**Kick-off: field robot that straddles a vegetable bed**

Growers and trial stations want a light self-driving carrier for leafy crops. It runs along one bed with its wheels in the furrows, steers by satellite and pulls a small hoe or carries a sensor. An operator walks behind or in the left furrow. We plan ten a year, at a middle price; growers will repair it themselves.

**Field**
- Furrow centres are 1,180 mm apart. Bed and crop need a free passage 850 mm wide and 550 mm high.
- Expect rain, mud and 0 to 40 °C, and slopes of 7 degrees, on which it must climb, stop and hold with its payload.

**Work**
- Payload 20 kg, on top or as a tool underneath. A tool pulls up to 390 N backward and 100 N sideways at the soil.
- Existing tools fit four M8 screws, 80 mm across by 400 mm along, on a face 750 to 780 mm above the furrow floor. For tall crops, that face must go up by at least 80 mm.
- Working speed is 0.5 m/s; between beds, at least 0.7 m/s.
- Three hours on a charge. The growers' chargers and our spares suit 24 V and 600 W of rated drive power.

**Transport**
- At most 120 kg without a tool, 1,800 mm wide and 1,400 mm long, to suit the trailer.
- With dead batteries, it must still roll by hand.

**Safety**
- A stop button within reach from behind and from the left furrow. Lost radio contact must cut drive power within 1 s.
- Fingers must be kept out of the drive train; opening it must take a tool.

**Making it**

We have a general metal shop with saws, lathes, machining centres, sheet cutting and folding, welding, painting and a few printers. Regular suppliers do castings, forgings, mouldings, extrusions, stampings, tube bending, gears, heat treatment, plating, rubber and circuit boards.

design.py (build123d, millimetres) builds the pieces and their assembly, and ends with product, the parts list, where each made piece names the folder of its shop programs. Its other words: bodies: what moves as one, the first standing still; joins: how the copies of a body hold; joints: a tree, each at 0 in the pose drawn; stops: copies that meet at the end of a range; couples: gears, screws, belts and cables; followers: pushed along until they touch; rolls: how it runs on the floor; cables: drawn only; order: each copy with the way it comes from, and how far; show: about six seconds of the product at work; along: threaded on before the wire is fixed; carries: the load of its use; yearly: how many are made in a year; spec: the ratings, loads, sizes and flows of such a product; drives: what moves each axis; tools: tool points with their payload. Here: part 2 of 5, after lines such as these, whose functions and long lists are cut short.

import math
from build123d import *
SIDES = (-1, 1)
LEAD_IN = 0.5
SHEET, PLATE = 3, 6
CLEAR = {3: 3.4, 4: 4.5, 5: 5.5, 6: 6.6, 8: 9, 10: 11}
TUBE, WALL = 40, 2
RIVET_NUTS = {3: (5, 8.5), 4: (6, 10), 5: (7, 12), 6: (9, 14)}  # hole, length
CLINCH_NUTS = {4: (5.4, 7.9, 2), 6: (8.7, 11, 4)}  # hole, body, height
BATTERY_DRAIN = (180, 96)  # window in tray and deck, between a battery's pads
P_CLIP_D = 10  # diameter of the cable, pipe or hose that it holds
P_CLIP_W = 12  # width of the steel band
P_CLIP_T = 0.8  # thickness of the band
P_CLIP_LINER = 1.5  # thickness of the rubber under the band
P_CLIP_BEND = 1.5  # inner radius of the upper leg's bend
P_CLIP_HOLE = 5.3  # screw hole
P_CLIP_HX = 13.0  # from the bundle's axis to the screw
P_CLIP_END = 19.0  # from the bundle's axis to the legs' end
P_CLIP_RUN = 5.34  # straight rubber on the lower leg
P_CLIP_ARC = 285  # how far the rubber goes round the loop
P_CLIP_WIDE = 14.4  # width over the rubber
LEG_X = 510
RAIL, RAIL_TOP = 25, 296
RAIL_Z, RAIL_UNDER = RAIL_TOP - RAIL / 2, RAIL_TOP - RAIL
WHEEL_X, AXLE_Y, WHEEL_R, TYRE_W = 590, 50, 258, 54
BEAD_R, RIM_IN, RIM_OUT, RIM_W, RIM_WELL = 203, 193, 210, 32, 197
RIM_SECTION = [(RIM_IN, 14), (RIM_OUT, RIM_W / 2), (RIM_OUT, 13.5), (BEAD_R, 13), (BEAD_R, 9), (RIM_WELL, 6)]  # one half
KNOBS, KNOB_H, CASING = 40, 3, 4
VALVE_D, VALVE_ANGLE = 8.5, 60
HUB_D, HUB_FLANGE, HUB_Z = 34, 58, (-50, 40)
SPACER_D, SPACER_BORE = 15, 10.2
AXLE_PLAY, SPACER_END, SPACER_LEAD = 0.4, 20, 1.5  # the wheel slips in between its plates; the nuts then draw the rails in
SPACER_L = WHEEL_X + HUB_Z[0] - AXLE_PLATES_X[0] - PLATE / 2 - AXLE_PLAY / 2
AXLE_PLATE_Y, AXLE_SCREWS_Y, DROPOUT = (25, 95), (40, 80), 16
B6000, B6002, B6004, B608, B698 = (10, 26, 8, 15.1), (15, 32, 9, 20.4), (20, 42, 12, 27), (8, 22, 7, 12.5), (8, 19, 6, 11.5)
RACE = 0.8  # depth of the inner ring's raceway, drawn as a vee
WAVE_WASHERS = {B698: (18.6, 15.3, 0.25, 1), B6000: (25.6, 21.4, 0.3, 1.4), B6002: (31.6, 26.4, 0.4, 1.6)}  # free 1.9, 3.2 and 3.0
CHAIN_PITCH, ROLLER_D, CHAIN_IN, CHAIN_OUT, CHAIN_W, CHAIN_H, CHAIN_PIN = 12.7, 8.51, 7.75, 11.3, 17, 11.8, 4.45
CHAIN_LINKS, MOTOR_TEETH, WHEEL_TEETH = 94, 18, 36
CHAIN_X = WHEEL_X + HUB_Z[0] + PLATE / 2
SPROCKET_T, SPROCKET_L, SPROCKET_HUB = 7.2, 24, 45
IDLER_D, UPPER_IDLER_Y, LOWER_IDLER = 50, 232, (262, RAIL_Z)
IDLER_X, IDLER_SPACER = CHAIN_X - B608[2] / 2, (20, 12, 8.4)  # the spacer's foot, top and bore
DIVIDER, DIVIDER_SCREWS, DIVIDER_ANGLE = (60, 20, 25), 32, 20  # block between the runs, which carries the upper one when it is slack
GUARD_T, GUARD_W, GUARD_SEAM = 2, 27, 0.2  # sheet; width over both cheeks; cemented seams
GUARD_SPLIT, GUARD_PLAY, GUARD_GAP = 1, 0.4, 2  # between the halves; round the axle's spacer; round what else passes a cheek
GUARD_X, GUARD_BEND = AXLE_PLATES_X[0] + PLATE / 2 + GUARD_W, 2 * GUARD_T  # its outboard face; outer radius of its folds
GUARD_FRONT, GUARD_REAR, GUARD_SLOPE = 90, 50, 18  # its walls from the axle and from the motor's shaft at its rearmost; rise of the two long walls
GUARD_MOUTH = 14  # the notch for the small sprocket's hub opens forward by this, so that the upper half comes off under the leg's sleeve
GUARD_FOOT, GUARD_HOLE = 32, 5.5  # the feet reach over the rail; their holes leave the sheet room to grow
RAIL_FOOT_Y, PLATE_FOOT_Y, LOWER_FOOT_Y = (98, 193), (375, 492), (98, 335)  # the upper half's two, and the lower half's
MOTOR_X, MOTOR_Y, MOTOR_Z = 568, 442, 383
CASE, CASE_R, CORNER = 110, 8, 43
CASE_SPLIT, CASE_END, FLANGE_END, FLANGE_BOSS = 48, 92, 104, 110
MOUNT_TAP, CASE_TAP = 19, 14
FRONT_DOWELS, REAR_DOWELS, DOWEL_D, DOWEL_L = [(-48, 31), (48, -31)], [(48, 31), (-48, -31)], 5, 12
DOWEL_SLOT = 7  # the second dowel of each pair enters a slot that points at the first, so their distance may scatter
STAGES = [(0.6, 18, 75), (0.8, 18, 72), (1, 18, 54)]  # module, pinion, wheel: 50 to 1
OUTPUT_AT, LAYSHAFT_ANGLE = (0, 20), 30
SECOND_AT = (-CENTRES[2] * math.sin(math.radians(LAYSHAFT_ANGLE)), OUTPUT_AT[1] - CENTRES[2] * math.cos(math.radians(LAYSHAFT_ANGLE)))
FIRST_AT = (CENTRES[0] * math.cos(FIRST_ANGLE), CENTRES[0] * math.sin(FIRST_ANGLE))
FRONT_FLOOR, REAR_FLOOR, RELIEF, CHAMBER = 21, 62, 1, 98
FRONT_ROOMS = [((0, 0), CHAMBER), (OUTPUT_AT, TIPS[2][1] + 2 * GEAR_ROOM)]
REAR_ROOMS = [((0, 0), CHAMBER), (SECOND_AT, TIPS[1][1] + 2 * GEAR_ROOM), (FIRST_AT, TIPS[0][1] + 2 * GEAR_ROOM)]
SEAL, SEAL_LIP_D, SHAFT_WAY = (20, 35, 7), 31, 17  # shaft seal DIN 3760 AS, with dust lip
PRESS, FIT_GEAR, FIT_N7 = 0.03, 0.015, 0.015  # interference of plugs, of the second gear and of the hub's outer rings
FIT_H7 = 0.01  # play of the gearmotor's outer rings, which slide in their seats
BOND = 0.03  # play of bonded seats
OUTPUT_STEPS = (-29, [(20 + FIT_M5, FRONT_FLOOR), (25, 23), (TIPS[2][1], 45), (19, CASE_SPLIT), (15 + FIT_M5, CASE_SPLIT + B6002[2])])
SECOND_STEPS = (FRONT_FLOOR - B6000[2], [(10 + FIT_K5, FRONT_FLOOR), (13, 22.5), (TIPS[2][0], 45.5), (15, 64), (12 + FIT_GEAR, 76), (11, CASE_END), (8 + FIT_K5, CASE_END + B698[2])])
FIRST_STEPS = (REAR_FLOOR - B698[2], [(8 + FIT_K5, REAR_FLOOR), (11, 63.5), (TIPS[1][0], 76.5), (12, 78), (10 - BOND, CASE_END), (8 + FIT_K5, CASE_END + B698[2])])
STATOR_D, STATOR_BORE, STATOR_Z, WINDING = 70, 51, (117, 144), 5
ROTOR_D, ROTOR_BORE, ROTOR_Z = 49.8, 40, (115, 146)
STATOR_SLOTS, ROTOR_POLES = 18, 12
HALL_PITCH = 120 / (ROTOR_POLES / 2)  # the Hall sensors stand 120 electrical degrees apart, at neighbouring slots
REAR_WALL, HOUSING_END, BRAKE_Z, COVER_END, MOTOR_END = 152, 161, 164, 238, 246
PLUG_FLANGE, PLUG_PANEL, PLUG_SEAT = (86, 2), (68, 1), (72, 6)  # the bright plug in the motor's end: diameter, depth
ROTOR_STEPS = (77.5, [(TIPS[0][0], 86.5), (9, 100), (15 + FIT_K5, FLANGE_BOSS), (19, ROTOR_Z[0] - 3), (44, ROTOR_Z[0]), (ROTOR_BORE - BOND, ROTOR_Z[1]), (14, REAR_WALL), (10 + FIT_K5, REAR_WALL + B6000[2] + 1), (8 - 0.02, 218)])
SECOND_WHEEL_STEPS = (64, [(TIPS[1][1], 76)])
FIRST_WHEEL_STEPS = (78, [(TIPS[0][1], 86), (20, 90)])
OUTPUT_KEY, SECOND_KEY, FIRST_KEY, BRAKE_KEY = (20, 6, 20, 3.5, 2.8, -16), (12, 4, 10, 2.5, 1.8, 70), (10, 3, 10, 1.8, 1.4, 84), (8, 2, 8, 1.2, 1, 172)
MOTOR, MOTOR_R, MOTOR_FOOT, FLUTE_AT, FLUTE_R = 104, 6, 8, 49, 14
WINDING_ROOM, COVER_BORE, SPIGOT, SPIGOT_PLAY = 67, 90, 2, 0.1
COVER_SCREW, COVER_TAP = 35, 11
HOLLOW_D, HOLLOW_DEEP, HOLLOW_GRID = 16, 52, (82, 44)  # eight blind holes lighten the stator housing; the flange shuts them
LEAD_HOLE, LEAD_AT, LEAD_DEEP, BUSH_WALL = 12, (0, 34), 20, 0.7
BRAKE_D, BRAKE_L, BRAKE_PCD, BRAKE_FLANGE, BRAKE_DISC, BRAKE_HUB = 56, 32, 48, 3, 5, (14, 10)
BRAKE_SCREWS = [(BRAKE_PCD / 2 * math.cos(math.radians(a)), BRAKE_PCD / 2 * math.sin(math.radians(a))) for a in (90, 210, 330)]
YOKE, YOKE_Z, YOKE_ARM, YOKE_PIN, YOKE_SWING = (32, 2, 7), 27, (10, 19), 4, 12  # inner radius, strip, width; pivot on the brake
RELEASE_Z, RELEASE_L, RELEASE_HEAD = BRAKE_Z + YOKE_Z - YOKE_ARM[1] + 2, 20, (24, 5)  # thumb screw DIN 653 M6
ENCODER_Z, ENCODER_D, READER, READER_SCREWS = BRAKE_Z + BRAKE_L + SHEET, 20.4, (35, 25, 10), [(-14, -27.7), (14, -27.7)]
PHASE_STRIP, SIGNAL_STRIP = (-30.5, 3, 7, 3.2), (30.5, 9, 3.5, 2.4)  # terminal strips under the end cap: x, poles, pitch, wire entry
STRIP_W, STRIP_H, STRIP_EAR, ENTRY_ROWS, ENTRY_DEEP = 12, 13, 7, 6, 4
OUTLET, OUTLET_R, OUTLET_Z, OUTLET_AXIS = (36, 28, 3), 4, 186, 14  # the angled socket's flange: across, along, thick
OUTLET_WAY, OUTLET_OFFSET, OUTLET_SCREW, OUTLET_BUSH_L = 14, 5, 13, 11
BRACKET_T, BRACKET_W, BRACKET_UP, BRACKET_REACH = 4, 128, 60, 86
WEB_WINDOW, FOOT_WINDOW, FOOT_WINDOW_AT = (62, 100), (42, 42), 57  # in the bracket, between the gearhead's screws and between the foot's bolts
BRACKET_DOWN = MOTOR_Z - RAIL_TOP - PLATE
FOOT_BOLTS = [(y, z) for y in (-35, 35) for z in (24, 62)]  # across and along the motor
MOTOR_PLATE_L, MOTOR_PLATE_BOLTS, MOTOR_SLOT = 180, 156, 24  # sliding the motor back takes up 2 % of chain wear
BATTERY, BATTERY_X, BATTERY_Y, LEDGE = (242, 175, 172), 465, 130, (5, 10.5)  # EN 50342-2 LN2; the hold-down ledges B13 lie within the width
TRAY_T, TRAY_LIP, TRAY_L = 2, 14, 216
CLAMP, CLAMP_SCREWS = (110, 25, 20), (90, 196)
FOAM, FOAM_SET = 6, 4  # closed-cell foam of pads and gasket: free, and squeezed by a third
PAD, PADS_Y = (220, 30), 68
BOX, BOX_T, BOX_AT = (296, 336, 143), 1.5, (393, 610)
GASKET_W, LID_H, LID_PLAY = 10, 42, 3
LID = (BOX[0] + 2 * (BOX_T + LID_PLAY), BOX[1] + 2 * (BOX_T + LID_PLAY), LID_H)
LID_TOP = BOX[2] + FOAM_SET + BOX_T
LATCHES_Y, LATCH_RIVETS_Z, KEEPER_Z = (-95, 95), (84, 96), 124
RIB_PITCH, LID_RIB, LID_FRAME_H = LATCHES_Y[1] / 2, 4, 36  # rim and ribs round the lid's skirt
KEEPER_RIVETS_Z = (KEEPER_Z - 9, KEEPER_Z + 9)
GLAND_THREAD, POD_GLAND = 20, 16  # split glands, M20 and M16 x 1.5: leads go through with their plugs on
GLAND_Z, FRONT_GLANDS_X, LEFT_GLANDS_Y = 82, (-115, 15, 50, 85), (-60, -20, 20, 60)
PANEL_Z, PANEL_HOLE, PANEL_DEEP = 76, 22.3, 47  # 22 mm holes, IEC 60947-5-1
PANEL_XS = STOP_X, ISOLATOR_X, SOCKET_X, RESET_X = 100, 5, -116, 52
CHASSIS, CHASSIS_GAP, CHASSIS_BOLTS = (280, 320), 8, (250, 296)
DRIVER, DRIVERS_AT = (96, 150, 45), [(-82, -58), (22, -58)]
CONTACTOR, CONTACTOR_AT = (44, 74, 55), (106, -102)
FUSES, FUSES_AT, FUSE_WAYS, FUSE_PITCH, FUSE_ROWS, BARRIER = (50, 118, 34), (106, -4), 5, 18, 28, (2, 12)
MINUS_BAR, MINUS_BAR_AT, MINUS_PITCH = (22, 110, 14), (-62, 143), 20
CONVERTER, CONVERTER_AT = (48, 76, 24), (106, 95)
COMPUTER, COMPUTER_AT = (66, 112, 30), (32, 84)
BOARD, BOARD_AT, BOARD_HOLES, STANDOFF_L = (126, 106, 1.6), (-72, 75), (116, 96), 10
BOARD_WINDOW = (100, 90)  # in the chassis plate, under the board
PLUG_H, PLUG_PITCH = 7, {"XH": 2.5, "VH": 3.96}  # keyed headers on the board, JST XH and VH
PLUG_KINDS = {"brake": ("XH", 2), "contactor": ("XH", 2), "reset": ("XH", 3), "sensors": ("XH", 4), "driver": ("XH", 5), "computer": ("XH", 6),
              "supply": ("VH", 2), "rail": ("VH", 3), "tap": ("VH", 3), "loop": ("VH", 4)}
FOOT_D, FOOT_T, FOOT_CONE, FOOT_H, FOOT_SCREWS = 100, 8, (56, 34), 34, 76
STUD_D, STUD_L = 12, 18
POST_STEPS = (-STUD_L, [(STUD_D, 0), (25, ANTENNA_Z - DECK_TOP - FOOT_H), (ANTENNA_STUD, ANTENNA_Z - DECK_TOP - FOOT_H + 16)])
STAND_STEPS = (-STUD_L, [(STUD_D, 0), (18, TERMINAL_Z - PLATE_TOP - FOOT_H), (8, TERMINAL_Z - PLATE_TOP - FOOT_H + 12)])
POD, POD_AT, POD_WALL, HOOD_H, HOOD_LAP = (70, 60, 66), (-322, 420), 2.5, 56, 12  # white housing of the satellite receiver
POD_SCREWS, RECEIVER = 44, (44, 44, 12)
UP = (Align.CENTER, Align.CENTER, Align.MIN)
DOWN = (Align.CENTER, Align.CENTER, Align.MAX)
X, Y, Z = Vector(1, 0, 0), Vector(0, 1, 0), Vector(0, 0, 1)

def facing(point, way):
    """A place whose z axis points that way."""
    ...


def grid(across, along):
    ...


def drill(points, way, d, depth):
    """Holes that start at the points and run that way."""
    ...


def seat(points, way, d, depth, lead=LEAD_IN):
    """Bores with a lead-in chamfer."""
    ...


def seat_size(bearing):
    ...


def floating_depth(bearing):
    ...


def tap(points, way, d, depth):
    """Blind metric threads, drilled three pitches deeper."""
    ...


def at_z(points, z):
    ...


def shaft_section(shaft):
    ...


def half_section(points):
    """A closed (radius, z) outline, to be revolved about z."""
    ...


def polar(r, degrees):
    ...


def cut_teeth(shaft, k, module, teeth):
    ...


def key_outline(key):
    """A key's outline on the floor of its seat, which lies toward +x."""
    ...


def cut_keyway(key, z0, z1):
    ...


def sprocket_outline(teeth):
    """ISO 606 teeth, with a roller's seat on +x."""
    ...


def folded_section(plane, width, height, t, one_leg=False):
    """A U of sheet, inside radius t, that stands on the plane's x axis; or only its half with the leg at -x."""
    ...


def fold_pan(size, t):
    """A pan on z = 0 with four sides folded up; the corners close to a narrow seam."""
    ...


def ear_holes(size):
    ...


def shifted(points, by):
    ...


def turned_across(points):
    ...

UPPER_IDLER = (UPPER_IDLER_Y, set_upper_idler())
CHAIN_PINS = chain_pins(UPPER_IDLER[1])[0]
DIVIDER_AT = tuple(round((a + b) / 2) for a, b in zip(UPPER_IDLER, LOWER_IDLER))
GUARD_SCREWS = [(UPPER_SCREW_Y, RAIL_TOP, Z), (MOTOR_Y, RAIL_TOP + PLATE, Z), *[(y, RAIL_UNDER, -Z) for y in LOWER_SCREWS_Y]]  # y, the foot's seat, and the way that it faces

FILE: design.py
def sleeve(outside, bore, length):
    with BuildPart() as part:
        Cylinder(outside / 2, length, align=UP)
        Cylinder(bore / 2, length, align=UP, mode=Mode.SUBTRACT)
    return part.part


BEARING_GAP = HUB_Z[1] - HUB_Z[0] - 2 * B6000[2]


AXLE_SPACER_OUTLINE = [(SPACER_D / 2, 0), (SPACER_D / 2, 2), (SPACER_END / 2, 4), (SPACER_END / 2, SPACER_L - SPACER_LEAD), (SPACER_END / 2 - SPACER_LEAD, SPACER_L)]


def make_axle_spacer():
    """Its neck bears on the inner ring; the chamfer leads it in between the axle plates."""
    with BuildPart() as spacer:
        revolve(half_section([(SPACER_BORE / 2, 0), *AXLE_SPACER_OUTLINE, (SPACER_BORE / 2, SPACER_L)]), Axis.Z)
    return spacer.part


def make_bearing_spacer():
    return sleeve(SPACER_D, SPACER_BORE, BEARING_GAP)


# ---------------------------------------------------------------- chain guard; drawn in the robot's y and z, and inboard from its outboard face
AXLE_AT, SHAFT_AT = (AXLE_Y, WHEEL_R), (MOTOR_Y, MOTOR_Z + OUTPUT_AT[1])
SHAFT_BACK = (MOTOR_Y + MOTOR_SLOT / 2, SHAFT_AT[1])
GUARD_STEP = MOTOR_Y - MOTOR_PLATE_L / 2 - GUARD_SPLIT  # the lower half ends here; behind it the motor plate is the floor
GUARD_PARTING = [AXLE_AT, *shifted([polar((DIVIDER[0] - DIVIDER[1]) / 2, DIVIDER_ANGLE)], DIVIDER_AT), (GUARD_STEP - 2 * GUARD_BEND, RAIL_TOP + PLATE + GUARD_SPLIT / 2)]  # of the outboard cheeks
# Walls, counter-clockwise: the point that each stands off from, how far, and the way that it faces
UPPER_WALLS = [(SHAFT_BACK, GUARD_REAR, a) for a in (0, 45, 90)] + [(AXLE_AT, GUARD_FRONT, a) for a in (90 + GUARD_SLOPE, 135 + GUARD_SLOPE / 2, 180)]
LOWER_WALLS = [(AXLE_AT, GUARD_FRONT, a) for a in (180, 225 + GUARD_SLOPE / 2, 270 + GUARD_SLOPE)] + [((GUARD_STEP, 0), 0, 0)]


def guard_corners(walls, edge, inset):
    """Where the walls meet, that far inside their outer faces. The two upright ones end level with the ends of a cheek's free edge."""
    ways = [Vector(polar(1, a)) for _, _, a in walls]
    lines = [(way, way.dot(Vector(at)) + off - inset) for way, (at, off, _) in zip(ways, walls)]
    corners = [((d * m.Y - e * n.Y) / n.cross(m).Z, (e * n.X - d * m.X) / n.cross(m).Z) for (n, d), (m, e) in zip(lines, lines[1:])]
    return [(corners[0][0], edge[-1][1]), *corners, (corners[-1][0], edge[0][1])]


def across_wall(a, b, z):
    """In the middle of the wall that is folded up from a to b, on its outer face: x runs inboard from that z, y into the guard."""
    way = (Vector(b) - Vector(a)).normalized()
    return Plane((Vector(a) + Vector(b)) / 2 + way.cross(Z) * GUARD_BEND + Z * z, x_dir=Z, z_dir=-way)


def guard_half(walls, outer_edge, inner_edge, feet):
    """The walls are folded from the outboard cheek. The longest carries the inboard cheek with its feet, which is cemented on the others; the corners stay open as drains."""
    corners, inner_z = guard_corners(walls, outer_edge, GUARD_BEND), GUARD_W - GUARD_T
    *short, longest = sorted(zip(corners, corners[1:]), key=lambda fold: math.dist(*fold))
    with BuildPart() as half:
        with BuildSketch(Plane.XY.offset(inner_z)):  # inboard cheek, cut back to its fold
            Polygon(*guard_corners(walls, inner_edge, 0), *inner_edge, align=None)
            with Locations(Plane(longest[0], x_dir=Vector(longest[1]) - Vector(longest[0])).location):
                Rectangle(3 * math.dist(*longest), GUARD_W, align=(Align.CENTER, Align.MAX), mode=Mode.SUBTRACT)
            with Locations(AXLE_AT):
                Circle(SPACER_END / 2 + GUARD_PLAY, mode=Mode.SUBTRACT)
        extrude(amount=GUARD_T)
        extrude(folded_section(across_wall(*longest, GUARD_W / 2), GUARD_W, GUARD_BEND, GUARD_T), (math.dist(*longest) - GUARD_T) / 2, both=True)
        with BuildSketch():  # outboard cheek
            Polygon(*corners, *outer_edge, align=None)
            with Locations(AXLE_AT):
                Circle(HUB_FLANGE / 2 + GUARD_GAP, mode=Mode.SUBTRACT)
            with Locations(DIVIDER_AT):
                SlotOverall(DIVIDER[0] + 2 * GUARD_GAP, DIVIDER[1] + 2 * GUARD_GAP, rotation=DIVIDER_ANGLE, mode=Mode.SUBTRACT)
        extrude(amount=GUARD_T)
        for fold in short:
            wall = folded_section(across_wall(*fold, inner_z - GUARD_SEAM), 2 * (inner_z - GUARD_SEAM), GUARD_BEND, GUARD_T, one_leg=True)
            extrude(wall, (math.dist(*fold) - GUARD_T) / 2, both=True)
        for (y0, y1), seat_z, way in feet:
            across = Plane(((y0 + y1) / 2, seat_z, inner_z + GUARD_FOOT), x_dir=Z, z_dir=-way * X)
            extrude(folded_section(across, 2 * GUARD_FOOT, GUARD_BEND, GUARD_T, one_leg=True), (y1 - y0) / 2, both=True)
            drill([(y, z, GUARD_X - LEG_X) for y, z, _ in GUARD_SCREWS if z == seat_z], way * Y, GUARD_HOLE, GUARD_T)
        fillet(half.edges().filter_by(Axis.Y).group_by(Axis.Z)[-1], GUARD_BEND)
    return half.part


def make_left_upper_guard():
    """It lifts off over idler and divider, whose notch the guide plate covers, and over the small sprocket's hub, whose notch the motor bracket covers."""
    (y0, y1), over_rail, skirt = RAIL_FOOT_Y, RAIL_TOP + GUARD_BEND, RAIL_TOP - GUARD_BEND
    ahead_of_screws = AXLE_SCREWS_Y[0] - CLEAR[6] / 2 - GUARD_GAP
    inner_edge = [(ahead_of_screws, WHEEL_R + GUARD_SPLIT / 2), (ahead_of_screws, skirt), (y0 - GUARD_BEND, skirt), (y0 - GUARD_BEND, over_rail),
                  (y1 + GUARD_BEND, over_rail), (y1 + GUARD_BEND, skirt), (GUARD_STEP, skirt), (GUARD_STEP, over_rail + PLATE)]
    idler_r, divider_r, hub_r = (d / 2 + GUARD_GAP for d in (IDLER_SPACER[0], DIVIDER[1], SPROCKET_HUB))
    with BuildPart() as guard:
        add(guard_half(UPPER_WALLS, shifted(GUARD_PARTING, (0, GUARD_SPLIT / 2)), inner_edge, [(RAIL_FOOT_Y, RAIL_TOP, 1), (PLATE_FOOT_Y, RAIL_TOP + PLATE, 1)]))
        with BuildSketch(Plane.XY.offset(GUARD_W)):
            with Locations((UPPER_IDLER_Y, RAIL_Z)):
                SlotCenterToCenter(2 * (UPPER_IDLER[1] - RAIL_Z), 2 * idler_r, rotation=90)
            with Locations((DIVIDER_AT[0], RAIL_Z)):
                RectangleRounded(DIVIDER[0] + GUARD_GAP, 2 * (GUARD_PARTING[1][1] + divider_r - RAIL_Z), divider_r)
        extrude(amount=-GUARD_T, mode=Mode.SUBTRACT)
        with BuildSketch():
            with Locations(SHAFT_AT):
                side, down = MOTOR_SLOT / 2 + hub_r, RAIL_TOP + PLATE - SHAFT_AT[1]
                SlotCenterToCenter(MOTOR_SLOT, 2 * hub_r)
                Polygon((side, 0), (-side, 0), (-side - GUARD_MOUTH, down), (side, down), align=None)
        extrude(amount=GUARD_T, mode=Mode.SUBTRACT)
    return guard.part


def make_left_lower_guard():
    """It comes off downward, as the wheel does."""
    inner_edge = [(LOWER_FOOT_Y[0] - GUARD_BEND, RAIL_UNDER - GUARD_BEND), (AXLE_Y + SPACER_END, WHEEL_R - GUARD_SPLIT / 2)]
    return guard_half(LOWER_WALLS, shifted(GUARD_PARTING[::-1], (0, -GUARD_SPLIT / 2)), inner_edge, [(LOWER_FOOT_Y, RAIL_UNDER, -1)])


def other_hand(part):
    with BuildPart() as mirrored:
        add(part)
        mirror(about=Plane.YZ, mode=Mode.REPLACE)
    return mirrored.part


def make_right_upper_guard():
    return other_hand(make_left_upper_guard())


def make_right_lower_guard():
    return other_hand(make_left_lower_guard())


# ---------------------------------------------------------------- gearmotor
CORNERS = grid(2 * CORNER, 2 * CORNER)
COVER_SCREWS = grid(2 * COVER_SCREW, 2 * COVER_SCREW)
HOLLOWS = grid(*HOLLOW_GRID) + turned_across(grid(*HOLLOW_GRID))
DOWEL_DEEP = DOWEL_L / 2 + 1


def case_outline():
    with BuildSketch(mode=Mode.PRIVATE) as outline:
        RectangleRounded(CASE, CASE, CASE_R)
    return outline.sketch


def motor_outline(fluted=True):
    with BuildSketch(mode=Mode.PRIVATE) as outline:
        RectangleRounded(MOTOR, MOTOR, MOTOR_R)
        if fluted:
            with GridLocations(2 * FLUTE_AT, 2 * FLUTE_AT, 2, 2):
                Circle(FLUTE_R, mode=Mode.SUBTRACT)
    return outline.sketch


def relief_size(bearing):
    """Clears the inner ring, and leaves a shoulder for the outer one."""
    return round((bearing[1] + bearing[3]) / 2)


def bearing_seat(at, z, way, bearing):
    seat([(*at, z)], way, seat_size(bearing), bearing[2])
    drill([(*at, z)], way, relief_size(bearing), bearing[2] + RELIEF)


def floating_seat(at, z, bearing):
    """Deeper by the wave washer, which presses the shaft against its other bearing."""
    seat([(*at, z)], Z, seat_size(bearing), floating_depth(bearing))


def dowel_slot(dowels, z):
    """At the second of two dowels; its flanks clock the piece about the first."""
    (x0, y0), (x1, y1) = dowels
    with BuildSketch(Plane.XY.offset(z), mode=Mode.PRIVATE) as outline:
        with Locations((x1, y1)):
            SlotOverall(DOWEL_SLOT, DOWEL_D + FIT_H7, rotation=math.degrees(math.atan2(y1 - y0, x1 - x0)))
    return outline.sketch


def dowel_seats(dowels, z):
    """A reamed hole and a slot, both with a lead-in, for the dowels that stand in the piece below."""
    seat(at_z(dowels[:1], z), Z, DOWEL_D, DOWEL_DEEP)
    extrude(dowel_slot(dowels, z), DOWEL_DEEP, dir=Z, mode=Mode.SUBTRACT)
    extrude(dowel_slot(dowels, z + LEAD_IN), -LEAD_IN, taper=-45, mode=Mode.SUBTRACT)


def make_front_case():
    with BuildPart() as case:
        extrude(case_outline(), CASE_SPLIT)
        for at, d in FRONT_ROOMS:
            drill([(*at, CASE_SPLIT)], -Z, d, CASE_SPLIT - FRONT_FLOOR)
        seat([(*OUTPUT_AT, FRONT_FLOOR)], -Z, seat_size(B6004), B6004[2])
        drill([(*OUTPUT_AT, 0)], Z, SEAL_LIP_D, FRONT_FLOOR)
        seat([(*OUTPUT_AT, 0)], Z, SEAL[1], SEAL[2])
        bearing_seat(SECOND_AT, FRONT_FLOOR, -Z, B6000)
        tap(at_z(CORNERS, 0), Z, 8, MOUNT_TAP)
        tap(at_z(CORNERS, CASE_SPLIT), -Z, 6, CASE_TAP)
        seat(at_z(FRONT_DOWELS, CASE_SPLIT), -Z, DOWEL_D, DOWEL_DEEP)
    return case.part


def make_rear_case():
    with BuildPart() as case:
        extrude(Plane.XY.offset(CASE_SPLIT) * case_outline(), CASE_END - CASE_SPLIT)
        for at, d in REAR_ROOMS:
            drill([(*at, CASE_END)], -Z, d, CASE_END - REAR_FLOOR)
        floating_seat(OUTPUT_AT, CASE_SPLIT, B6002)
        seat([(*FIRST_AT, REAR_FLOOR)], -Z, seat_size(B698), B698[2])
        drill([(*FIRST_AT, CASE_SPLIT)], Z, relief_size(B698), REAR_FLOOR - CASE_SPLIT)  # an anvil backs the first layshaft through it
        drill([(*SECOND_AT, CASE_SPLIT)], Z, SHAFT_WAY, REAR_FLOOR - CASE_SPLIT)
        drill(at_z(CORNERS, CASE_SPLIT), Z, CLEAR[6], CASE_END - CASE_SPLIT)
        dowel_seats(FRONT_DOWELS, CASE_SPLIT)
        seat(at_z(REAR_DOWELS, CASE_END), -Z, DOWEL_D, DOWEL_DEEP)
    return case.part


def make_motor_flange():
    with BuildPart() as flange:
        extrude(Plane.XY.offset(CASE_END) * case_outline(), FLANGE_END - CASE_END)
        with Locations((0, 0, FLANGE_END)):
            Cylinder((STATOR_D - SPIGOT_PLAY) / 2, FLANGE_BOSS - FLANGE_END, align=UP)
        bearing_seat((0, 0), FLANGE_BOSS, -Z, B6002)
        drill([(0, 0, CASE_END)], Z, SHAFT_WAY, FLANGE_BOSS - CASE_END)
        for at in (FIRST_AT, SECOND_AT):
            floating_seat(at, CASE_END, B698)
        drill(at_z(CORNERS, CASE_END), Z, CLEAR[6], FLANGE_END - CASE_END)
        dowel_seats(REAR_DOWELS, CASE_END)
    return flange.part


def make_stator_housing():
    with BuildPart() as housing:
        extrude(Plane.XY.offset(FLANGE_END) * motor_outline(False), MOTOR_FOOT)
        extrude(Plane.XY.offset(FLANGE_END + MOTOR_FOOT) * motor_outline(), HOUSING_END - FLANGE_END - MOTOR_FOOT)
        with Locations((0, 0, HOUSING_END)):
            Cylinder((COVER_BORE - SPIGOT_PLAY) / 2, BRAKE_Z - HOUSING_END, align=UP)
        seat([(0, 0, FLANGE_END)], Z, STATOR_D + BOND, STATOR_Z[1] - FLANGE_END)
        drill([(0, 0, FLANGE_END)], Z, WINDING_ROOM, REAR_WALL - FLANGE_END)
        floating_seat((0, 0), REAR_WALL, B6000)
        drill([(0, 0, REAR_WALL)], Z, relief_size(B6000), BRAKE_Z - REAR_WALL)
        drill(at_z(CORNERS, FLANGE_END), Z, CLEAR[6], MOTOR_FOOT)
        drill(at_z(HOLLOWS, FLANGE_END), Z, HOLLOW_D, HOLLOW_DEEP)
        drill(at_z(BRAKE_SCREWS, BRAKE_Z), -Z, 3, BRAKE_Z - REAR_WALL)
        drill([(*LEAD_AT, BRAKE_Z)], -Z, LEAD_HOLE, LEAD_DEEP)
        tap(at_z(COVER_SCREWS, HOUSING_END), -Z, 4, COVER_TAP)
    return housing.part


OUTLET_SCREWS = [(s * OUTLET_SCREW, MOTOR / 2, OUTLET_Z + OUTLET_OFFSET) for s in SIDES]


def make_brake_cover():
    with BuildPart() as cover:
        extrude(Plane.XY.offset(HOUSING_END) * motor_outline(), COVER_END - HOUSING_END)
        seat([(0, 0, HOUSING_END)], Z, COVER_BORE, COVER_END - HOUSING_END)
        seat([(0, 0, COVER_END)], -Z, COVER_BORE, SPIGOT)
        drill(at_z(COVER_SCREWS, HOUSING_END), Z, CLEAR[4], COVER_END - HOUSING_END)
        drill([(0, MOTOR / 2, OUTLET_Z + OUTLET_OFFSET)], -Y, OUTLET_WAY, MOTOR / 4)
        drill(OUTLET_SCREWS, -Y, 4, MOTOR / 4)
        drill([(0, -MOTOR / 2, RELEASE_Z)], Y, 6, MOTOR / 4)
    return cover.part


CAP_SINK = (8, 4.4)  # counterbores of the cover screws


def make_end_cap():
    with BuildPart() as cap:
        extrude(Plane.XY.offset(COVER_END) * motor_outline(), MOTOR_END - COVER_END)
        with Locations((0, 0, COVER_END)):
            Cylinder((COVER_BORE - SPIGOT_PLAY) / 2, SPIGOT, align=DOWN)
        seat([(0, 0, MOTOR_END)], -Z, PLUG_SEAT[0], MOTOR_END - COVER_END + SPIGOT)
        drill(at_z(COVER_SCREWS, MOTOR_END), -Z, CLEAR[4], MOTOR_END - COVER_END)
        drill(at_z(COVER_SCREWS, MOTOR_END), -Z, *CAP_SINK)
    return cap.part

END_PLUG_STEPS = (-PLUG_SEAT[1], [(PLUG_SEAT[0] + 3 * PRESS, 0), PLUG_FLANGE])


def make_end_plug():
    with BuildPart() as plug:
        revolve(shaft_section(END_PLUG_STEPS), Axis.Z)
        drill([(0, 0, PLUG_FLANGE[1])], -Z, *PLUG_PANEL)
    return plug.part


def geared_shaft(shaft, step, module, teeth, key):
    with BuildPart() as part:
        revolve(shaft_section(shaft), Axis.Z)
        cut_teeth(shaft, step, module, teeth)
        extrude(key_outline(key), key[1], dir=X, mode=Mode.SUBTRACT)
    return part.part


def make_output_shaft():
    return geared_shaft(OUTPUT_STEPS, 2, STAGES[2][0], STAGES[2][2], OUTPUT_KEY)


def make_second_layshaft():
    return geared_shaft(SECOND_STEPS, 2, *STAGES[2][:2], SECOND_KEY)


def make_first_layshaft():
    return geared_shaft(FIRST_STEPS, 2, *STAGES[1][:2], FIRST_KEY)


def make_rotor_shaft():
    return geared_shaft(ROTOR_STEPS, 0, *STAGES[0][:2], BRAKE_KEY)


def keyed_wheel(shaft, module, teeth, key):
    z0, z1 = shaft[0], shaft[1][-1][1]
    with BuildPart() as wheel:
        revolve(shaft_section(shaft), Axis.Z)
        cut_teeth(shaft, 0, module, teeth)
        seat([(0, 0, z0)], Z, key[0], z1 - z0)
        cut_keyway(key, z0, z1)
    return wheel.part


def make_second_wheel():
    return keyed_wheel(SECOND_WHEEL_STEPS, STAGES[1][0], STAGES[1][2], SECOND_KEY)


def make_first_wheel():
    return keyed_wheel(FIRST_WHEEL_STEPS, STAGES[0][0], STAGES[0][2], FIRST_KEY)


def strip_screws(strip):
    x, poles, pitch, _ = strip
    return [(x, s * (poles * pitch + STRIP_EAR) / 2) for s in SIDES]


def strip_entries(strip, row):
    """Each pole has two wire entries, in the rows -1 and 1."""
    x, poles, pitch, _ = strip
    return [(x + row * ENTRY_ROWS / 2, (k - (poles - 1) / 2) * pitch) for k in range(poles)]


STRIP_HOLES = strip_screws(PHASE_STRIP) + strip_screws(SIGNAL_STRIP)


def make_encoder_plate():
    with BuildPart() as plate:
        with BuildSketch():
            Circle(COVER_BORE / 2 - 4)
            with Locations((0, BRAKE_D / 2 + 2)):  # way for the leads
                Rectangle(COVER_BORE, COVER_BORE, align=(Align.CENTER, Align.MIN), mode=Mode.SUBTRACT)
            Circle(ENCODER_D / 2 + 2, mode=Mode.SUBTRACT)
            with Locations(*BRAKE_SCREWS):
                Circle(CLEAR[3] / 2, mode=Mode.SUBTRACT)
            with Locations(*READER_SCREWS, *STRIP_HOLES):
                Circle(3 / 2, mode=Mode.SUBTRACT)
        extrude(amount=SHEET)
    return plate.part


def make_motor_bracket():
    """The gearhead bears on z = BRACKET_T; the foot and two tapered cheeks are folded toward it."""
    t, reach = BRACKET_T, BRACKET_REACH
    low = 3 * t - BRACKET_DOWN
    with BuildPart() as bracket:
        extrude(folded_section(Plane.XZ.offset(-low), BRACKET_W, reach, t), BRACKET_UP - low, dir=Y)
        with BuildSketch(Plane.YZ):
            Polygon((BRACKET_UP, 6 * t), (BRACKET_UP, reach), (low + 3 * t, reach), align=None)
        extrude(amount=BRACKET_W, both=True, mode=Mode.SUBTRACT)
        extrude(folded_section(Plane.YZ, 2 * BRACKET_DOWN, reach, t, one_leg=True), BRACKET_W / 2 - 3 * t, both=True)
        with Locations(*[(s * (BRACKET_W - t) / 2, low, 3 * t) for s in SIDES]):  # the cheeks stand on the motor plate
            Box(t, BRACKET_DOWN + low, reach - 3 * t, align=(Align.CENTER, Align.MAX, Align.MIN))
        with BuildSketch():
            RectangleRounded(*WEB_WINDOW, 10)
        extrude(amount=t, mode=Mode.SUBTRACT)
        with BuildSketch(Plane.XZ.offset(BRACKET_DOWN)):
            with Locations((0, FOOT_WINDOW_AT)):
                RectangleRounded(*FOOT_WINDOW, 10)
        extrude(amount=-t, mode=Mode.SUBTRACT)
        drill(at_z(CORNERS, 0), Z, CLEAR[8], t)
        drill([(across, -BRACKET_DOWN, along + t) for across, along in FOOT_BOLTS], Y, CLEAR[8], t)
    return bracket.part


# ---------------------------------------------------------------- battery seats, control box, masts
TRAY_W = BATTERY[0] + 2 * TRAY_T + 1  # the battery's sizes are the largest of its kind


def make_battery_tray():
    with BuildPart() as tray:
        extrude(folded_section(Plane.XZ, TRAY_W, TRAY_LIP, TRAY_T), TRAY_L / 2, both=True)
        with BuildSketch():
            RectangleRounded(*BATTERY_DRAIN, 20)
        extrude(amount=TRAY_T, mode=Mode.SUBTRACT)
        drill(at_z(grid(*CLAMP_SCREWS), 0), Z, CLEAR[6], TRAY_T)
    return tray.part


def make_battery_pad():
    with BuildPart() as pad:
        with BuildSketch():
            RectangleRounded(*PAD, 3)
        extrude(amount=FOAM)
    return pad.part


CLAMP_HEEL = (CLAMP_SCREWS[1] - BATTERY[1]) / 2 - 0.5
CLAMP_EDGE, CLAMP_REBATE = CLAMP_HEEL + LEDGE[0], FOAM_SET + LEDGE[1]


def make_battery_clamp():
    """Screws on y = 0, the battery toward +y; the rebate draws its ledge down into the pads."""
    with BuildPart() as clamp:
        with Locations((0, CLAMP_EDGE, 0)):
            Box(*CLAMP, align=(Align.CENTER, Align.MAX, Align.MIN))
        with Locations((0, CLAMP_HEEL, 0)):
            Box(CLAMP[0], LEDGE[0], CLAMP_REBATE, align=(Align.CENTER, Align.MIN, Align.MIN), mode=Mode.SUBTRACT)
        drill([(s * CLAMP_SCREWS[0] / 2, 0, 0) for s in SIDES], Z, CLEAR[6], CLAMP[2])
    return clamp.part


def make_control_box():
    w, l, _ = BOX
    with BuildPart() as box:
        fold_pan(BOX, BOX_T)  # its corner seams and reliefs are welded shut before painting; the beads are left out
        drill(at_z(grid(*CHASSIS_BOLTS), 0), Z, CLEAR[5], BOX_T)
        drill([(x, -l / 2, GLAND_Z) for x in FRONT_GLANDS_X], Y, GLAND_THREAD + 0.2, BOX_T)
        drill([(-w / 2, y, GLAND_Z) for y in LEFT_GLANDS_Y], X, GLAND_THREAD + 0.2, BOX_T)
        drill([(x, l / 2, PANEL_Z) for x in PANEL_XS], -Y, PANEL_HOLE, BOX_T)
        drill([(-w / 2, y, z) for y in LATCHES_Y for z in LATCH_RIVETS_Z], X, 3.1, w)
    return box.part


def make_box_lid():
    """Upside down, as it is folded."""
    with BuildPart() as lid:
        fold_pan(LID, BOX_T)
        drill([(-LID[0] / 2, y, LID_TOP - z) for y in LATCHES_Y for z in KEEPER_RIVETS_Z], X, 3.1, LID[0])
    return lid.part


def lid_frame(windows):
    """Rim and ribs of one side of the lid, bonded on its skirt; cut from sheet"""
    with BuildPart() as frame:
        with BuildSketch():
            RectangleRounded(windows * RIB_PITCH + LID_RIB, LID_FRAME_H, 2)
            with GridLocations(RIB_PITCH, 0, windows, 1):
                RectangleRounded(RIB_PITCH - LID_RIB, LID_FRAME_H - 2 * LID_RIB, 2, mode=Mode.SUBTRACT)
        extrude(amount=BOX_T)
    return frame.part


def make_lid_side_frame():
    return lid_frame(7)


def make_lid_end_frame():
    return lid_frame(6)


def make_lid_gasket():
    with BuildPart() as gasket:
        with BuildSketch():
            RectangleRounded(LID[0] - 4 * BOX_T, LID[1] - 4 * BOX_T, 2)
            RectangleRounded(BOX[0] - 2 * GASKET_W, BOX[1] - 2 * GASKET_W, 2, mode=Mode.SUBTRACT)
        extrude(amount=FOAM)
    return gasket.part


CHASSIS_UNITS = [(DRIVER, at) for at in DRIVERS_AT] + [(CONTACTOR, CONTACTOR_AT), (FUSES, FUSES_AT), (CONVERTER, CONVERTER_AT), (COMPUTER, COMPUTER_AT)]
CHASSIS_SCREWS = [p for size, at in CHASSIS_UNITS for p in shifted(ear_holes(size), at)] + shifted(turned_across(ear_holes(MINUS_BAR)), MINUS_BAR_AT)
STANDOFFS_AT = shifted(grid(*BOARD_HOLES), BOARD_AT)


def make_chassis_plate():
    with BuildPart() as plate:
        with BuildSketch():
            RectangleRounded(*CHASSIS, 5)
            with Locations(BOARD_AT):
                RectangleRounded(*BOARD_WINDOW, 10, mode=Mode.SUBTRACT)
        extrude(amount=SHEET)
        drill(at_z(grid(*CHASSIS_BOLTS), 0), Z, CLEAR[5], SHEET)
        drill(at_z(CHASSIS_SCREWS, 0), Z, CLINCH_NUTS[4][0], SHEET)
        drill(at_z(STANDOFFS_AT, 0), Z, 3, SHEET)
    return plate.part


def plug_kind(name):
    return PLUG_KINDS[name.split()[-1]]


def plug_pins(name):
    """x of each way, from the header's middle."""
    series, ways = plug_kind(name)
    return [(k - (ways - 1) / 2) * PLUG_PITCH[series] for k in range(ways)]


def make_controller_board():
    with BuildPart() as board:
        Box(*BOARD, align=UP)
        drill(at_z(grid(*BOARD_HOLES), 0), Z, 3.2, BOARD[2])
    return board.part


FOOT_OUTLINE = [(FOOT_D / 2, 0), (FOOT_D / 2, FOOT_T - 1), (FOOT_D / 2 - 1, FOOT_T), (FOOT_CONE[0] / 2, FOOT_T), (FOOT_CONE[1] / 2, FOOT_H)]


def make_mast_foot():
    with BuildPart() as foot:
        revolve(half_section([(0, 0), *FOOT_OUTLINE, (0, FOOT_H)]), Axis.Z)
        drill([(0, 0, 0)], Z, STUD_D, FOOT_H)
        drill([(0, s * FOOT_SCREWS / 2, 0) for s in SIDES], Z, CLEAR[6], FOOT_T)
    return foot.part


STUD_RELIEF = 4


def stud_reliefs(shaft):
    """(diameter, z from, z to) of the thread reliefs at both shoulders."""
    (low, z0), (_, z1), (high, _) = shaft[1]
    return [(round(0.78 * low, 1), z0 - STUD_RELIEF, z0), (round(0.78 * high, 1), z1, z1 + STUD_RELIEF)]


def mast(shaft):
    with BuildPart() as post:
        revolve(shaft_section(shaft), Axis.Z)
        for d, z0, z1 in stud_reliefs(shaft):
            revolve(half_section([(d / 2, z0), (d, z0), (d, z1), (d / 2, z1)]), Axis.Z, mode=Mode.SUBTRACT)
    return post.part


def make_antenna_post():
    return mast(POST_STEPS)


def make_terminal_post():
    return mast(STAND_STEPS)


POD_FLOOR, POD_BOSS, HOOD_SCREW_Z = 4, 10, POD[2] - HOOD_LAP / 2
HOOD = (POD[0] + 2 * POD_WALL + 1, POD[1] + 2 * POD_WALL + 1, HOOD_H)
POD_GLANDS = [(x, POD[1] / 2, 40) for x in (-14, 14)]  # in the rear wall
RECEIVER_SCREWS = [(0, s * (RECEIVER[1] - 8) / 2) for s in SIDES]


def make_receiver_pod():
    w, l, h = POD
    with BuildPart() as pod:
        with BuildSketch():
            RectangleRounded(w, l, 8)
        extrude(amount=h)
        with BuildSketch(Plane.XY.offset(POD_FLOOR)):
            RectangleRounded(w - 2 * POD_WALL, l - 2 * POD_WALL, 8 - POD_WALL)
        extrude(amount=h, mode=Mode.SUBTRACT)
        bosses = at_z([(s * POD_SCREWS / 2, 0) for s in SIDES], 0)
        with Locations(*bosses, *at_z(RECEIVER_SCREWS, 0)):
            Cylinder(5, POD_FLOOR + POD_BOSS, align=UP)
        drill(bosses, Z, 3.3, POD_FLOOR + POD_BOSS - 2)
        drill(at_z(RECEIVER_SCREWS, POD_FLOOR + POD_BOSS), -Z, 2.3, POD_BOSS)
        with Locations(*[(s * (w / 2 - 4), 0, h) for s in SIDES]):
            Box(7, 10, HOOD_LAP, align=DOWN)
        drill([(-w / 2, 0, HOOD_SCREW_Z)], X, 2.3, w)
        drill(POD_GLANDS, -Y, POD_GLAND + 0.5, POD_WALL)
    return pod.part


def make_pod_hood():
    w, l, h = HOOD
    with BuildPart() as hood:
        with BuildSketch():
            RectangleRounded(w, l, 8 + POD_WALL)
        extrude(amount=h)
        fillet(hood.edges().group_by(Axis.Z)[-1], 6)
        with BuildSketch():
            RectangleRounded(w - 2 * POD_WALL, l - 2 * POD_WALL, 8)
        extrude(amount=HOOD_LAP, mode=Mode.SUBTRACT)
        with BuildSketch():
            RectangleRounded(w - 4 * POD_WALL, l - 4 * POD_WALL, 8 - POD_WALL)
        extrude(amount=h - SHEET, mode=Mode.SUBTRACT)
        drill([(-w / 2, 0, HOOD_LAP / 2)], X, 3.2, w)
    return hood.part


# ---------------------------------------------------------------- standard parts, to their sizes
CAP_HEADS = {3: (5.5, 3, 2.5), 4: (7, 4, 3), 5: (8.5, 5, 4), 6: (10, 6, 5), 8: (13, 8, 6)}  # ISO 4762: head, height, key
BUTTON_HEADS = {3: (5.7, 1.65, 2), 4: (7.6, 2.2, 2.5), 5: (9.5, 2.75, 3), 6: (10.5, 3.3, 4), 8: (14, 4.4, 5)}  # ISO 7380
HEXAGONS = {4: (7, 2.8, 3.2, 5), 5: (8, 3.5, 4.7, 6.3), 6: (10, 4, 5.2, 7), 8: (13, 5.3, 6.8, 9.2), 10: (16, 6.4, 8.4, 11.4)}  # across flats; bolt head, nut, lock nut
WASHERS = {6: (6.4, 12, 1.6), 8: (8.4, 16, 1.6), 10: (10.5, 20, 2)}  # ISO 7089
LARGE_WASHER, GUARD_WASHER = (18, 6.4, 1.6), (12, 4.3, 1)  # ISO 7093


def hexagon(across, z):
    with BuildSketch(Plane.XY.offset(z), mode=Mode.PRIVATE) as outline:
        RegularPolygon(across / 2, 6, major_radius=False)
    return outline.sketch


def shank(d, length):
    return [(0, -length), (d / 2 - 0.1 * d, -length), (d / 2, 0.1 * d - length), (d / 2, 0)]


def make_cap_screw(d, length):
    head, height, key = CAP_HEADS[d]
    with BuildPart() as screw:
        revolve(half_section([*shank(d, length), (head / 2, 0), (head / 2, 0.9 * height), (head / 2 - 0.1 * height, height), (0, height)]), Axis.Z)
        extrude(hexagon(key, height), -height / 2, mode=Mode.SUBTRACT)
    return screw.part


def make_button_screw(d, length):
    head, height, key = BUTTON_HEADS[d]
    with BuildPart() as screw:
        with BuildSketch(Plane.XZ):
            with BuildLine():
                Polyline((0.22 * head, height), (0, height), *shank(d, length), (head / 2, 0), (head / 2, 0.15 * height))
                ThreePointArc((head / 2, 0.15 * height), (0.38 * head, 0.68 * height), (0.22 * head, height))
            make_face()
        revolve(axis=Axis.Z)
        extrude(hexagon(key, height), -0.6 * height, mode=Mode.SUBTRACT)
    return screw.part


def make_hex_bolt(d, length):
    with BuildPart() as bolt:
        revolve(half_section([*shank(d, length), (0, 0)]), Axis.Z)
        extrude(hexagon(HEXAGONS[d][0], 0), HEXAGONS[d][1])
    return bolt.part


def make_lock_nut(d):
    across, _, height, over_all = HEXAGONS[d]
    with BuildPart() as nut:
        extrude(hexagon(across, 0), height)
        with Locations((0, 0, height)):
            Cone(0.47 * across, 0.4 * across, over_all - height, align=UP)
        drill([(0, 0, 0)], Z, d, over_all)
    return nut.part


def make_washer(d):
    bore, outside, t = WASHERS[d]
    return sleeve(outside, bore, t)


def make_tapping_screw(d, length):
    with BuildPart() as screw:
        revolve(half_section([(0, -length), (0.1 * d, -length), (d / 2, 0.8 * d - length), (d / 2, 0), (0.95 * d, 0), (0.95 * d, 0.45 * d), (0.64 * d, 0.8 * d), (0, 0.8 * d)]), Axis.Z)
        with Locations((0, 0, 0.8 * d)):
            for turn in (0, 90):
                Box(d, 0.2 * d, 0.4 * d, rotation=(0, 0, turn), align=DOWN, mode=Mode.SUBTRACT)
    return screw.part


def make_rivet(d, grip):
    head, crown = 0.875 * d, 0.6 * d
    with BuildPart() as rivet:
        with BuildSketch(Plane.XZ):
            with BuildLine():
                Polyline((head, 0), (d / 2, 0), (d / 2, -grip), (head, -grip))
                TangentArc((0, -grip - crown), (head, -grip), tangent=(1, 0))
                Line((0, -grip - crown), (0, crown))
                TangentArc((0, crown), (head, 0), tangent=(1, 0))
            make_face()
        revolve(axis=Axis.Z)
    return rivet.part


def make_rivet_nut(d):
    """With a small countersunk head, flush with z = 0. The collar that setting throws up is left out"""
    r, length = RIVET_NUTS[d][0] / 2, RIVET_NUTS[d][1]
    with BuildPart() as nut:
        revolve(half_section([(0.6 * d, 0), (r + LEAD_IN, 0), (r, -LEAD_IN), (r, 0.4 - length), (r - 0.4, -length), (d / 2, -length), (d / 2, -d), (0.6 * d, -d)]), Axis.Z)
    return nut.part


def make_clinch_nut(d):
    hole, body, height = CLINCH_NUTS[d]
    with BuildPart() as nut:
        revolve(half_section([(d / 2, -0.9), (hole / 2, -0.9), (hole / 2, 0), (body / 2, 0), (body / 2, height), (d / 2, height)]), Axis.Z)
    return nut.part


def make_thumb_screw():
    """The knurl is left out"""
    r, height = RELEASE_HEAD[0] / 2, RELEASE_HEAD[1]
    with BuildPart() as screw:
        revolve(half_section([*shank(6, RELEASE_L), (r - LEAD_IN, 0), (r, LEAD_IN), (r, height - LEAD_IN), (r - LEAD_IN, height), (0, height)]), Axis.Z)
    return screw.part


def make_p_clip_band():
    r, b = P_CLIP_D / 2 + P_CLIP_LINER + P_CLIP_T / 2, P_CLIP_BEND + P_CLIP_T / 2  # to the middle of the band: the loop, the upper leg's bend
    zl, zu = r + P_CLIP_T / 2, 1.5 * P_CLIP_T + 0.2
    fall = math.asin((zl - zu - b) / (r + b))
    xb = (r + b) * math.cos(fall)
    deg = math.degrees(fall)
    with BuildPart() as band:
        with BuildLine(Plane.XZ) as path:
            Line((P_CLIP_END, P_CLIP_T / 2), (0, P_CLIP_T / 2))
            CenterArc((0, zl), r, -90, -270 - deg)
            CenterArc((xb, zu + b), b, 180 - deg, 90 + deg)
            Line((xb, zu), (P_CLIP_END, zu))
        with BuildSketch(Plane(origin=(P_CLIP_END, 0, P_CLIP_T / 2), x_dir=(0, 1, 0), z_dir=(-1, 0, 0))):
            Rectangle(P_CLIP_W, P_CLIP_T)
        sweep(path=path.line)
        with Locations((P_CLIP_HX, 0)):
            Cylinder(P_CLIP_HOLE / 2, 10, mode=Mode.SUBTRACT)
        fillet(band.edges().filter_by(Axis.Z).group_by(Axis.X)[-1], 0.4 * P_CLIP_W)  # the legs' rounded ends
    return band.part


def make_p_clip_liner():
    r = P_CLIP_D / 2 + P_CLIP_LINER  # the band's inside
    zl = r + P_CLIP_T
    with BuildPart() as liner:
        with BuildSketch(Plane.YZ) as channel:  # a channel that grips the band's edges
            with Locations((0, (P_CLIP_T + P_CLIP_LINER - 0.8) / 2)):
                Rectangle(P_CLIP_WIDE, P_CLIP_T + P_CLIP_LINER + 0.8)
            with Locations((0, P_CLIP_T / 2)):
                Rectangle(P_CLIP_W + 0.1, P_CLIP_T + 0.1, mode=Mode.SUBTRACT)
            with Locations((0, -0.5)):
                Rectangle(P_CLIP_W - 4, 1.2, mode=Mode.SUBTRACT)
        extrude(amount=P_CLIP_RUN)
        revolve(channel.sketch, axis=Axis((0, 0, zl), (0, 1, 0)), revolution_arc=P_CLIP_ARC)
        split(bisect_by=Plane.XY)  # the screw presses the lips flat on the face below
    return liner.part


def make_tube_plug():
    with BuildPart() as plug:
        with BuildSketch():
            RectangleRounded(TUBE, TUBE, WALL)
        extrude(amount=4)
        chamfer(plug.edges().group_by(Axis.Z)[-1], 1)
        Box(TUBE - 2 * WALL + 2 * PRESS, TUBE - 2 * WALL + 2 * PRESS, 10, align=DOWN)  # the gripping ribs as one face
        Box(TUBE - 4 * WALL, TUBE - 4 * WALL, 10, align=DOWN, mode=Mode.SUBTRACT)
    return plug.part


def raceway(r, width):
    return [(r, width / 2 - RACE), (r - RACE, width / 2), (r, width / 2 + RACE)]


def make_inner_ring(bearing):
    bore, _, width, ring = bearing
    with BuildPart() as part:
        revolve(half_section([(bore / 2, 0), (ring / 2, 0), *raceway(ring / 2, width), (ring / 2, width), (bore / 2, width)]), Axis.Z)
    return part.part


def make_outer_ring(bearing):
    """With balls, cage and seals in one"""
    _, outside, width, ring = bearing
    r, gap, lip = outside / 2, ring / 2 + 0.1, (outside + ring) / 4
    with BuildPart() as part:
        revolve(half_section([(gap, 0.3), (lip, 0.3), (lip, 0), (r - 0.3, 0), (r, 0.3), (r, width - 0.3), (r - 0.3, width), (lip, width), (lip, width - 0.3), (gap, width - 0.3),
                              *reversed(raceway(gap, width))]), Axis.Z)
    return part.part


def make_wave_washer(bearing):
    """Three waves, at its working height."""
    outside, inside, t, high = WAVE_WASHERS[bearing]
    rims = [Edge.make_spline([(*polar(d / 2, a), (high - t) / 2 * (1 + math.cos(math.radians(3 * a)))) for a in range(0, 360, 10)], periodic=True) for d in (inside, outside)]
    with BuildPart() as washer:
        extrude(Face.make_surface_from_curves(*rims), amount=t, dir=Z)
    return washer.part


def make_shaft_seal():
    shaft, outside, width = SEAL[0] / 2, SEAL[1] / 2, SEAL[2]
    with BuildPart() as seal:
        revolve(half_section([(shaft, 0.3), (shaft + 1.5, 0), (outside, 0), (outside, width), (outside - 1.5, width), (outside - 1.5, 2), (shaft + 2.5, 2), (shaft + 2.5, width - 0.5), (shaft + 1.5, width - 0.5), (shaft, width - 2), (shaft + 1.5, 2)]), Axis.Z)
    return seal.part


def make_key(key):
    with BuildPart() as part:
        extrude(key_outline(key), key[1], dir=X)
    return part.part


def make_pin(d, length):
    with BuildPart() as pin:
        revolve(shaft_section((0, [(d, length)])), Axis.Z)
    return pin.part


def make_set_screw(d, length):
    with BuildPart() as screw:
        revolve(half_section([*shank(d, length), (0, 0)]), Axis.Z)
        extrude(hexagon(d / 2, 0), -d / 2, mode=Mode.SUBTRACT)
    return screw.part


GLAND_SIZES = {16: (7, 19, 25), 20: (10, 24, 25)}  # thread: largest cable, across flats, height


def make_gland(d):
    """Its two halves and the slit insert as one"""
    bore, across, height = GLAND_SIZES[d]
    with BuildPart() as gland:
        revolve(half_section([(0, -8), (d / 2, -8), (d / 2, 6), (across / 2, 6), (across / 2, height - 5), (across / 2 - 2, height), (0, height)]), Axis.Z)
        extrude(hexagon(across, 0), 3.5)
        extrude(hexagon(across + 0.2, 7), 9)
        drill([(0, 0, -8)], Z, bore, height + 8)
    return gland.part


def make_thin_nut(thread, across, height):
    with BuildPart() as nut:
        extrude(hexagon(across, 0), height)
        drill([(0, 0, 0)], Z, thread, height)
    return nut.part


def make_standoff():
    with BuildPart() as standoff:
        extrude(hexagon(5.5, 0), STANDOFF_L)
        Cylinder(1.5, 6, align=DOWN)
        drill([(0, 0, STANDOFF_L)], -Z, 3, 7)
    return standoff.part


# ---------------------------------------------------------------- bought units
TYRE_MID = WHEEL_R - KNOB_H - TYRE_W / 2


def tyre_section(inset, heel, floor):
    """A round section that narrows to the rim's well."""
    r = TYRE_W / 2 - inset
    side = (TYRE_MID - 0.5 * r, 0.866 * r)
    with BuildSketch(Plane.XZ, mode=Mode.PRIVATE) as section:
        with BuildLine():
            Polyline(side, (RIM_OUT + 1, heel), (floor, heel), (floor, -heel), (RIM_OUT + 1, -heel), (side[0], -side[1]))
            ThreePointArc((side[0], -side[1]), (TYRE_MID + r, 0), side)
        make_face()
    return section.sketch


def make_tyre():
    heel = RIM_SECTION[3][1]
    with BuildPart() as tyre:
        revolve(tyre_section(0, heel, BEAD_R), Axis.Z)
        with PolarLocations(TYRE_MID, KNOBS):
            with Locations((TYRE_W / 2 - 2, 0, 0)):
                Box(KNOB_H + 1.8, 18, 13, align=(Align.MIN, Align.CENTER, Align.CENTER))
        with PolarLocations(TYRE_MID, KNOBS, start_angle=180 / KNOBS):
            with Locations(*[Rot(0, s * 42, 0) * Pos(TYRE_W / 2 - 2, 0, 0) for s in SIDES]):
                Box(KNOB_H + 2, 20, 11, align=(Align.MIN, Align.CENTER, Align.CENTER))
        revolve(tyre_section(CASING, heel - CASING, RIM_IN), Axis.Z, mode=Mode.SUBTRACT)
    return tyre.part


def make_inner_tube():
    heel = RIM_SECTION[3][1] - CASING
    with BuildPart() as tube:
        revolve(tyre_section(CASING, heel, BEAD_R), Axis.Z)
        revolve(tyre_section(CASING + 1.2, heel - 1.2, BEAD_R + 1.2), Axis.Z, mode=Mode.SUBTRACT)
        with Locations(facing((*polar(BEAD_R + 0.5, VALVE_ANGLE), 0), -Vector(polar(1, VALVE_ANGLE)))):
            Cylinder(4, 48, align=UP)
    return tube.part


def make_chain():
    """Closed in place, with the robot's own y and z."""
    def link(width, between, pin):
        with BuildPart() as part:
            with BuildSketch():
                SlotCenterToCenter(CHAIN_PITCH, CHAIN_H)
                with Locations(*[(0, s * (CHAIN_PITCH + 0.8 * CHAIN_H) / 2) for s in SIDES]):
                    Circle(CHAIN_PITCH / 2, mode=Mode.SUBTRACT)
            extrude(amount=width / 2, both=True)
            Box(3 * CHAIN_PITCH, CHAIN_H, between, mode=Mode.SUBTRACT)
            with GridLocations(CHAIN_PITCH, 0, 2, 1):
                Cylinder(pin[0] / 2, pin[1])
                if pin[0] == ROLLER_D:
                    Hole(CHAIN_PIN / 2)
        return part.part.solid()

    links = [link(CHAIN_OUT, CHAIN_IN, (ROLLER_D, CHAIN_IN)), link(CHAIN_OUT + 3.2, CHAIN_OUT + 0.1, (CHAIN_PIN, CHAIN_W))]
    pins = [Vector(p) for p in CHAIN_PINS]
    places = [Location((p + q) / 2, (0, 0, math.degrees(math.atan2(q.Y - p.Y, q.X - p.X)))) for p, q in zip(pins, pins[1:] + pins[:1])]
    return Part(Compound([links[k % 2].moved(place) for k, place in enumerate(places)]).wrapped)


SPROCKET_Z = MOTOR_X - CHAIN_X + SPROCKET_T / 2
SET_SCREW_Z = SPROCKET_L - 8 - SPROCKET_Z


def make_motor_sprocket():
    with BuildPart() as sprocket:
        extrude(Plane.XY.offset(-SPROCKET_Z) * sprocket_outline(MOTOR_TEETH), SPROCKET_T, dir=Z)
        with Locations((0, 0, -SPROCKET_Z)):
            Cylinder(SPROCKET_HUB / 2, SPROCKET_L, align=UP)
        seat([(0, 0, SPROCKET_L - SPROCKET_Z)], -Z, OUTPUT_KEY[0], SPROCKET_L)
        cut_keyway(OUTPUT_KEY, -SPROCKET_Z, 0)
        drill([(0, 0, SET_SCREW_Z)], X, 6, SPROCKET_HUB)
    return sprocket.part


def make_idler():
    """The tread runs between the chain's plates. With its bearing's outer ring, balls and seals in one"""
    with BuildPart() as idler:
        revolve(shaft_section((0, [(IDLER_D, B608[2])])), Axis.Z)
        drill([(0, 0, 0)], Z, B608[1] - 1, B608[2])
        add(make_outer_ring(B608))
    return idler.part


def make_stator():
    z0, z1 = STATOR_Z
    with BuildPart() as stator:
        revolve(half_section([(STATOR_BORE / 2, z0), (STATOR_D / 2, z0), (STATOR_D / 2, z1), (STATOR_BORE / 2, z1)]), Axis.Z)
        with Locations((0, 0, z0)):
            with PolarLocations(STATOR_BORE / 2, STATOR_SLOTS):
                Box(2.4, 1.2, z1 - z0, align=UP, mode=Mode.SUBTRACT)
    return stator.part


def make_windings():
    with BuildPart() as windings:
        with Locations((0, 0, STATOR_Z[0] - WINDING), (0, 0, STATOR_Z[1])):
            with PolarLocations(STATOR_D / 2 - 5.3, STATOR_SLOTS, start_angle=180 / STATOR_SLOTS):
                Box(5.6, 8, WINDING, align=UP)
        for z in (STATOR_Z[0] - 2, STATOR_Z[1]):
            revolve(half_section([(STATOR_BORE / 2 + 2.5, z), (STATOR_D / 2 - 3.5, z), (STATOR_D / 2 - 3.5, z + 2), (STATOR_BORE / 2 + 2.5, z + 2)]), Axis.Z)
    return windings.part


def make_hall_board():
    with BuildPart() as board:
        with Locations((0, 0, STATOR_Z[1] + WINDING)):
            Cylinder(STATOR_D / 2 - 3, 1.2, align=UP)
            Cylinder(STATOR_BORE / 2 - 4, 1.2, align=UP, mode=Mode.SUBTRACT)
            with PolarLocations(STATOR_BORE / 2 - 2, 3, angular_range=3 * HALL_PITCH):
                Box(1.5, 4, 2.2, align=DOWN)
    return board.part


def make_magnet_ring():
    z0, z1 = ROTOR_Z
    with BuildPart() as rotor:
        revolve(half_section([(ROTOR_BORE / 2, z0 + LEAD_IN), (ROTOR_BORE / 2 + LEAD_IN, z0), (ROTOR_D / 2, z0), (ROTOR_D / 2, z1), (ROTOR_BORE / 2, z1)]), Axis.Z)
        with Locations((0, 0, z0)):
            with PolarLocations(ROTOR_D / 2, ROTOR_POLES):
                Box(5, 0.8, z1 - z0, align=UP, mode=Mode.SUBTRACT)
    return rotor.part

def make_brake_flange():
    with BuildPart() as flange:
        add(sleeve(BRAKE_D, BRAKE_HUB[0] + 2, BRAKE_FLANGE))
        drill(at_z(BRAKE_SCREWS, 0), Z, 3.2, BRAKE_FLANGE)
    return flange.part


def make_brake_body():
    """Coil and armature plate, on three sleeves."""
    with BuildPart() as body:
        with Locations((0, 0, BRAKE_FLANGE + BRAKE_DISC + 0.15)):
            add(sleeve(BRAKE_D, BRAKE_HUB[0] + 1, BRAKE_L - BRAKE_FLANGE - BRAKE_DISC - 0.15))
        with Locations(*at_z(BRAKE_SCREWS, BRAKE_FLANGE)):
            Cylinder(2.75, BRAKE_DISC + 1, align=UP)
        with Locations(*[facing((s * (BRAKE_D / 2 - 1), 0, YOKE_Z), s * X) for s in SIDES]):  # pivots of the yoke
            Cylinder(YOKE_PIN / 2, YOKE[0] + YOKE[1] + 2 - BRAKE_D / 2, align=UP)
        drill(at_z(BRAKE_SCREWS, 0), Z, 3.2, BRAKE_L)
    return body.part


def make_brake_yoke():
    """Tilted, it lifts the armature plate off the disc; the two pull bolts inside the brake are left out"""
    r, t, width = YOKE
    with BuildPart() as yoke:
        with BuildSketch(Plane.XY.offset(YOKE_Z)):
            Circle(r + t)
            Circle(r, mode=Mode.SUBTRACT)
            with Locations((0, width / 2)):
                Rectangle(3 * r, r, align=(Align.CENTER, Align.MIN), mode=Mode.SUBTRACT)
        extrude(amount=width / 2, both=True)
        with Locations((0, -r, YOKE_Z)):
            Box(YOKE_ARM[0], t, YOKE_ARM[1], align=(Align.CENTER, Align.MAX, Align.MAX))
        drill([(-r - t, 0, YOKE_Z)], X, YOKE_PIN + 0.1, 2 * (r + t))
    return yoke.part
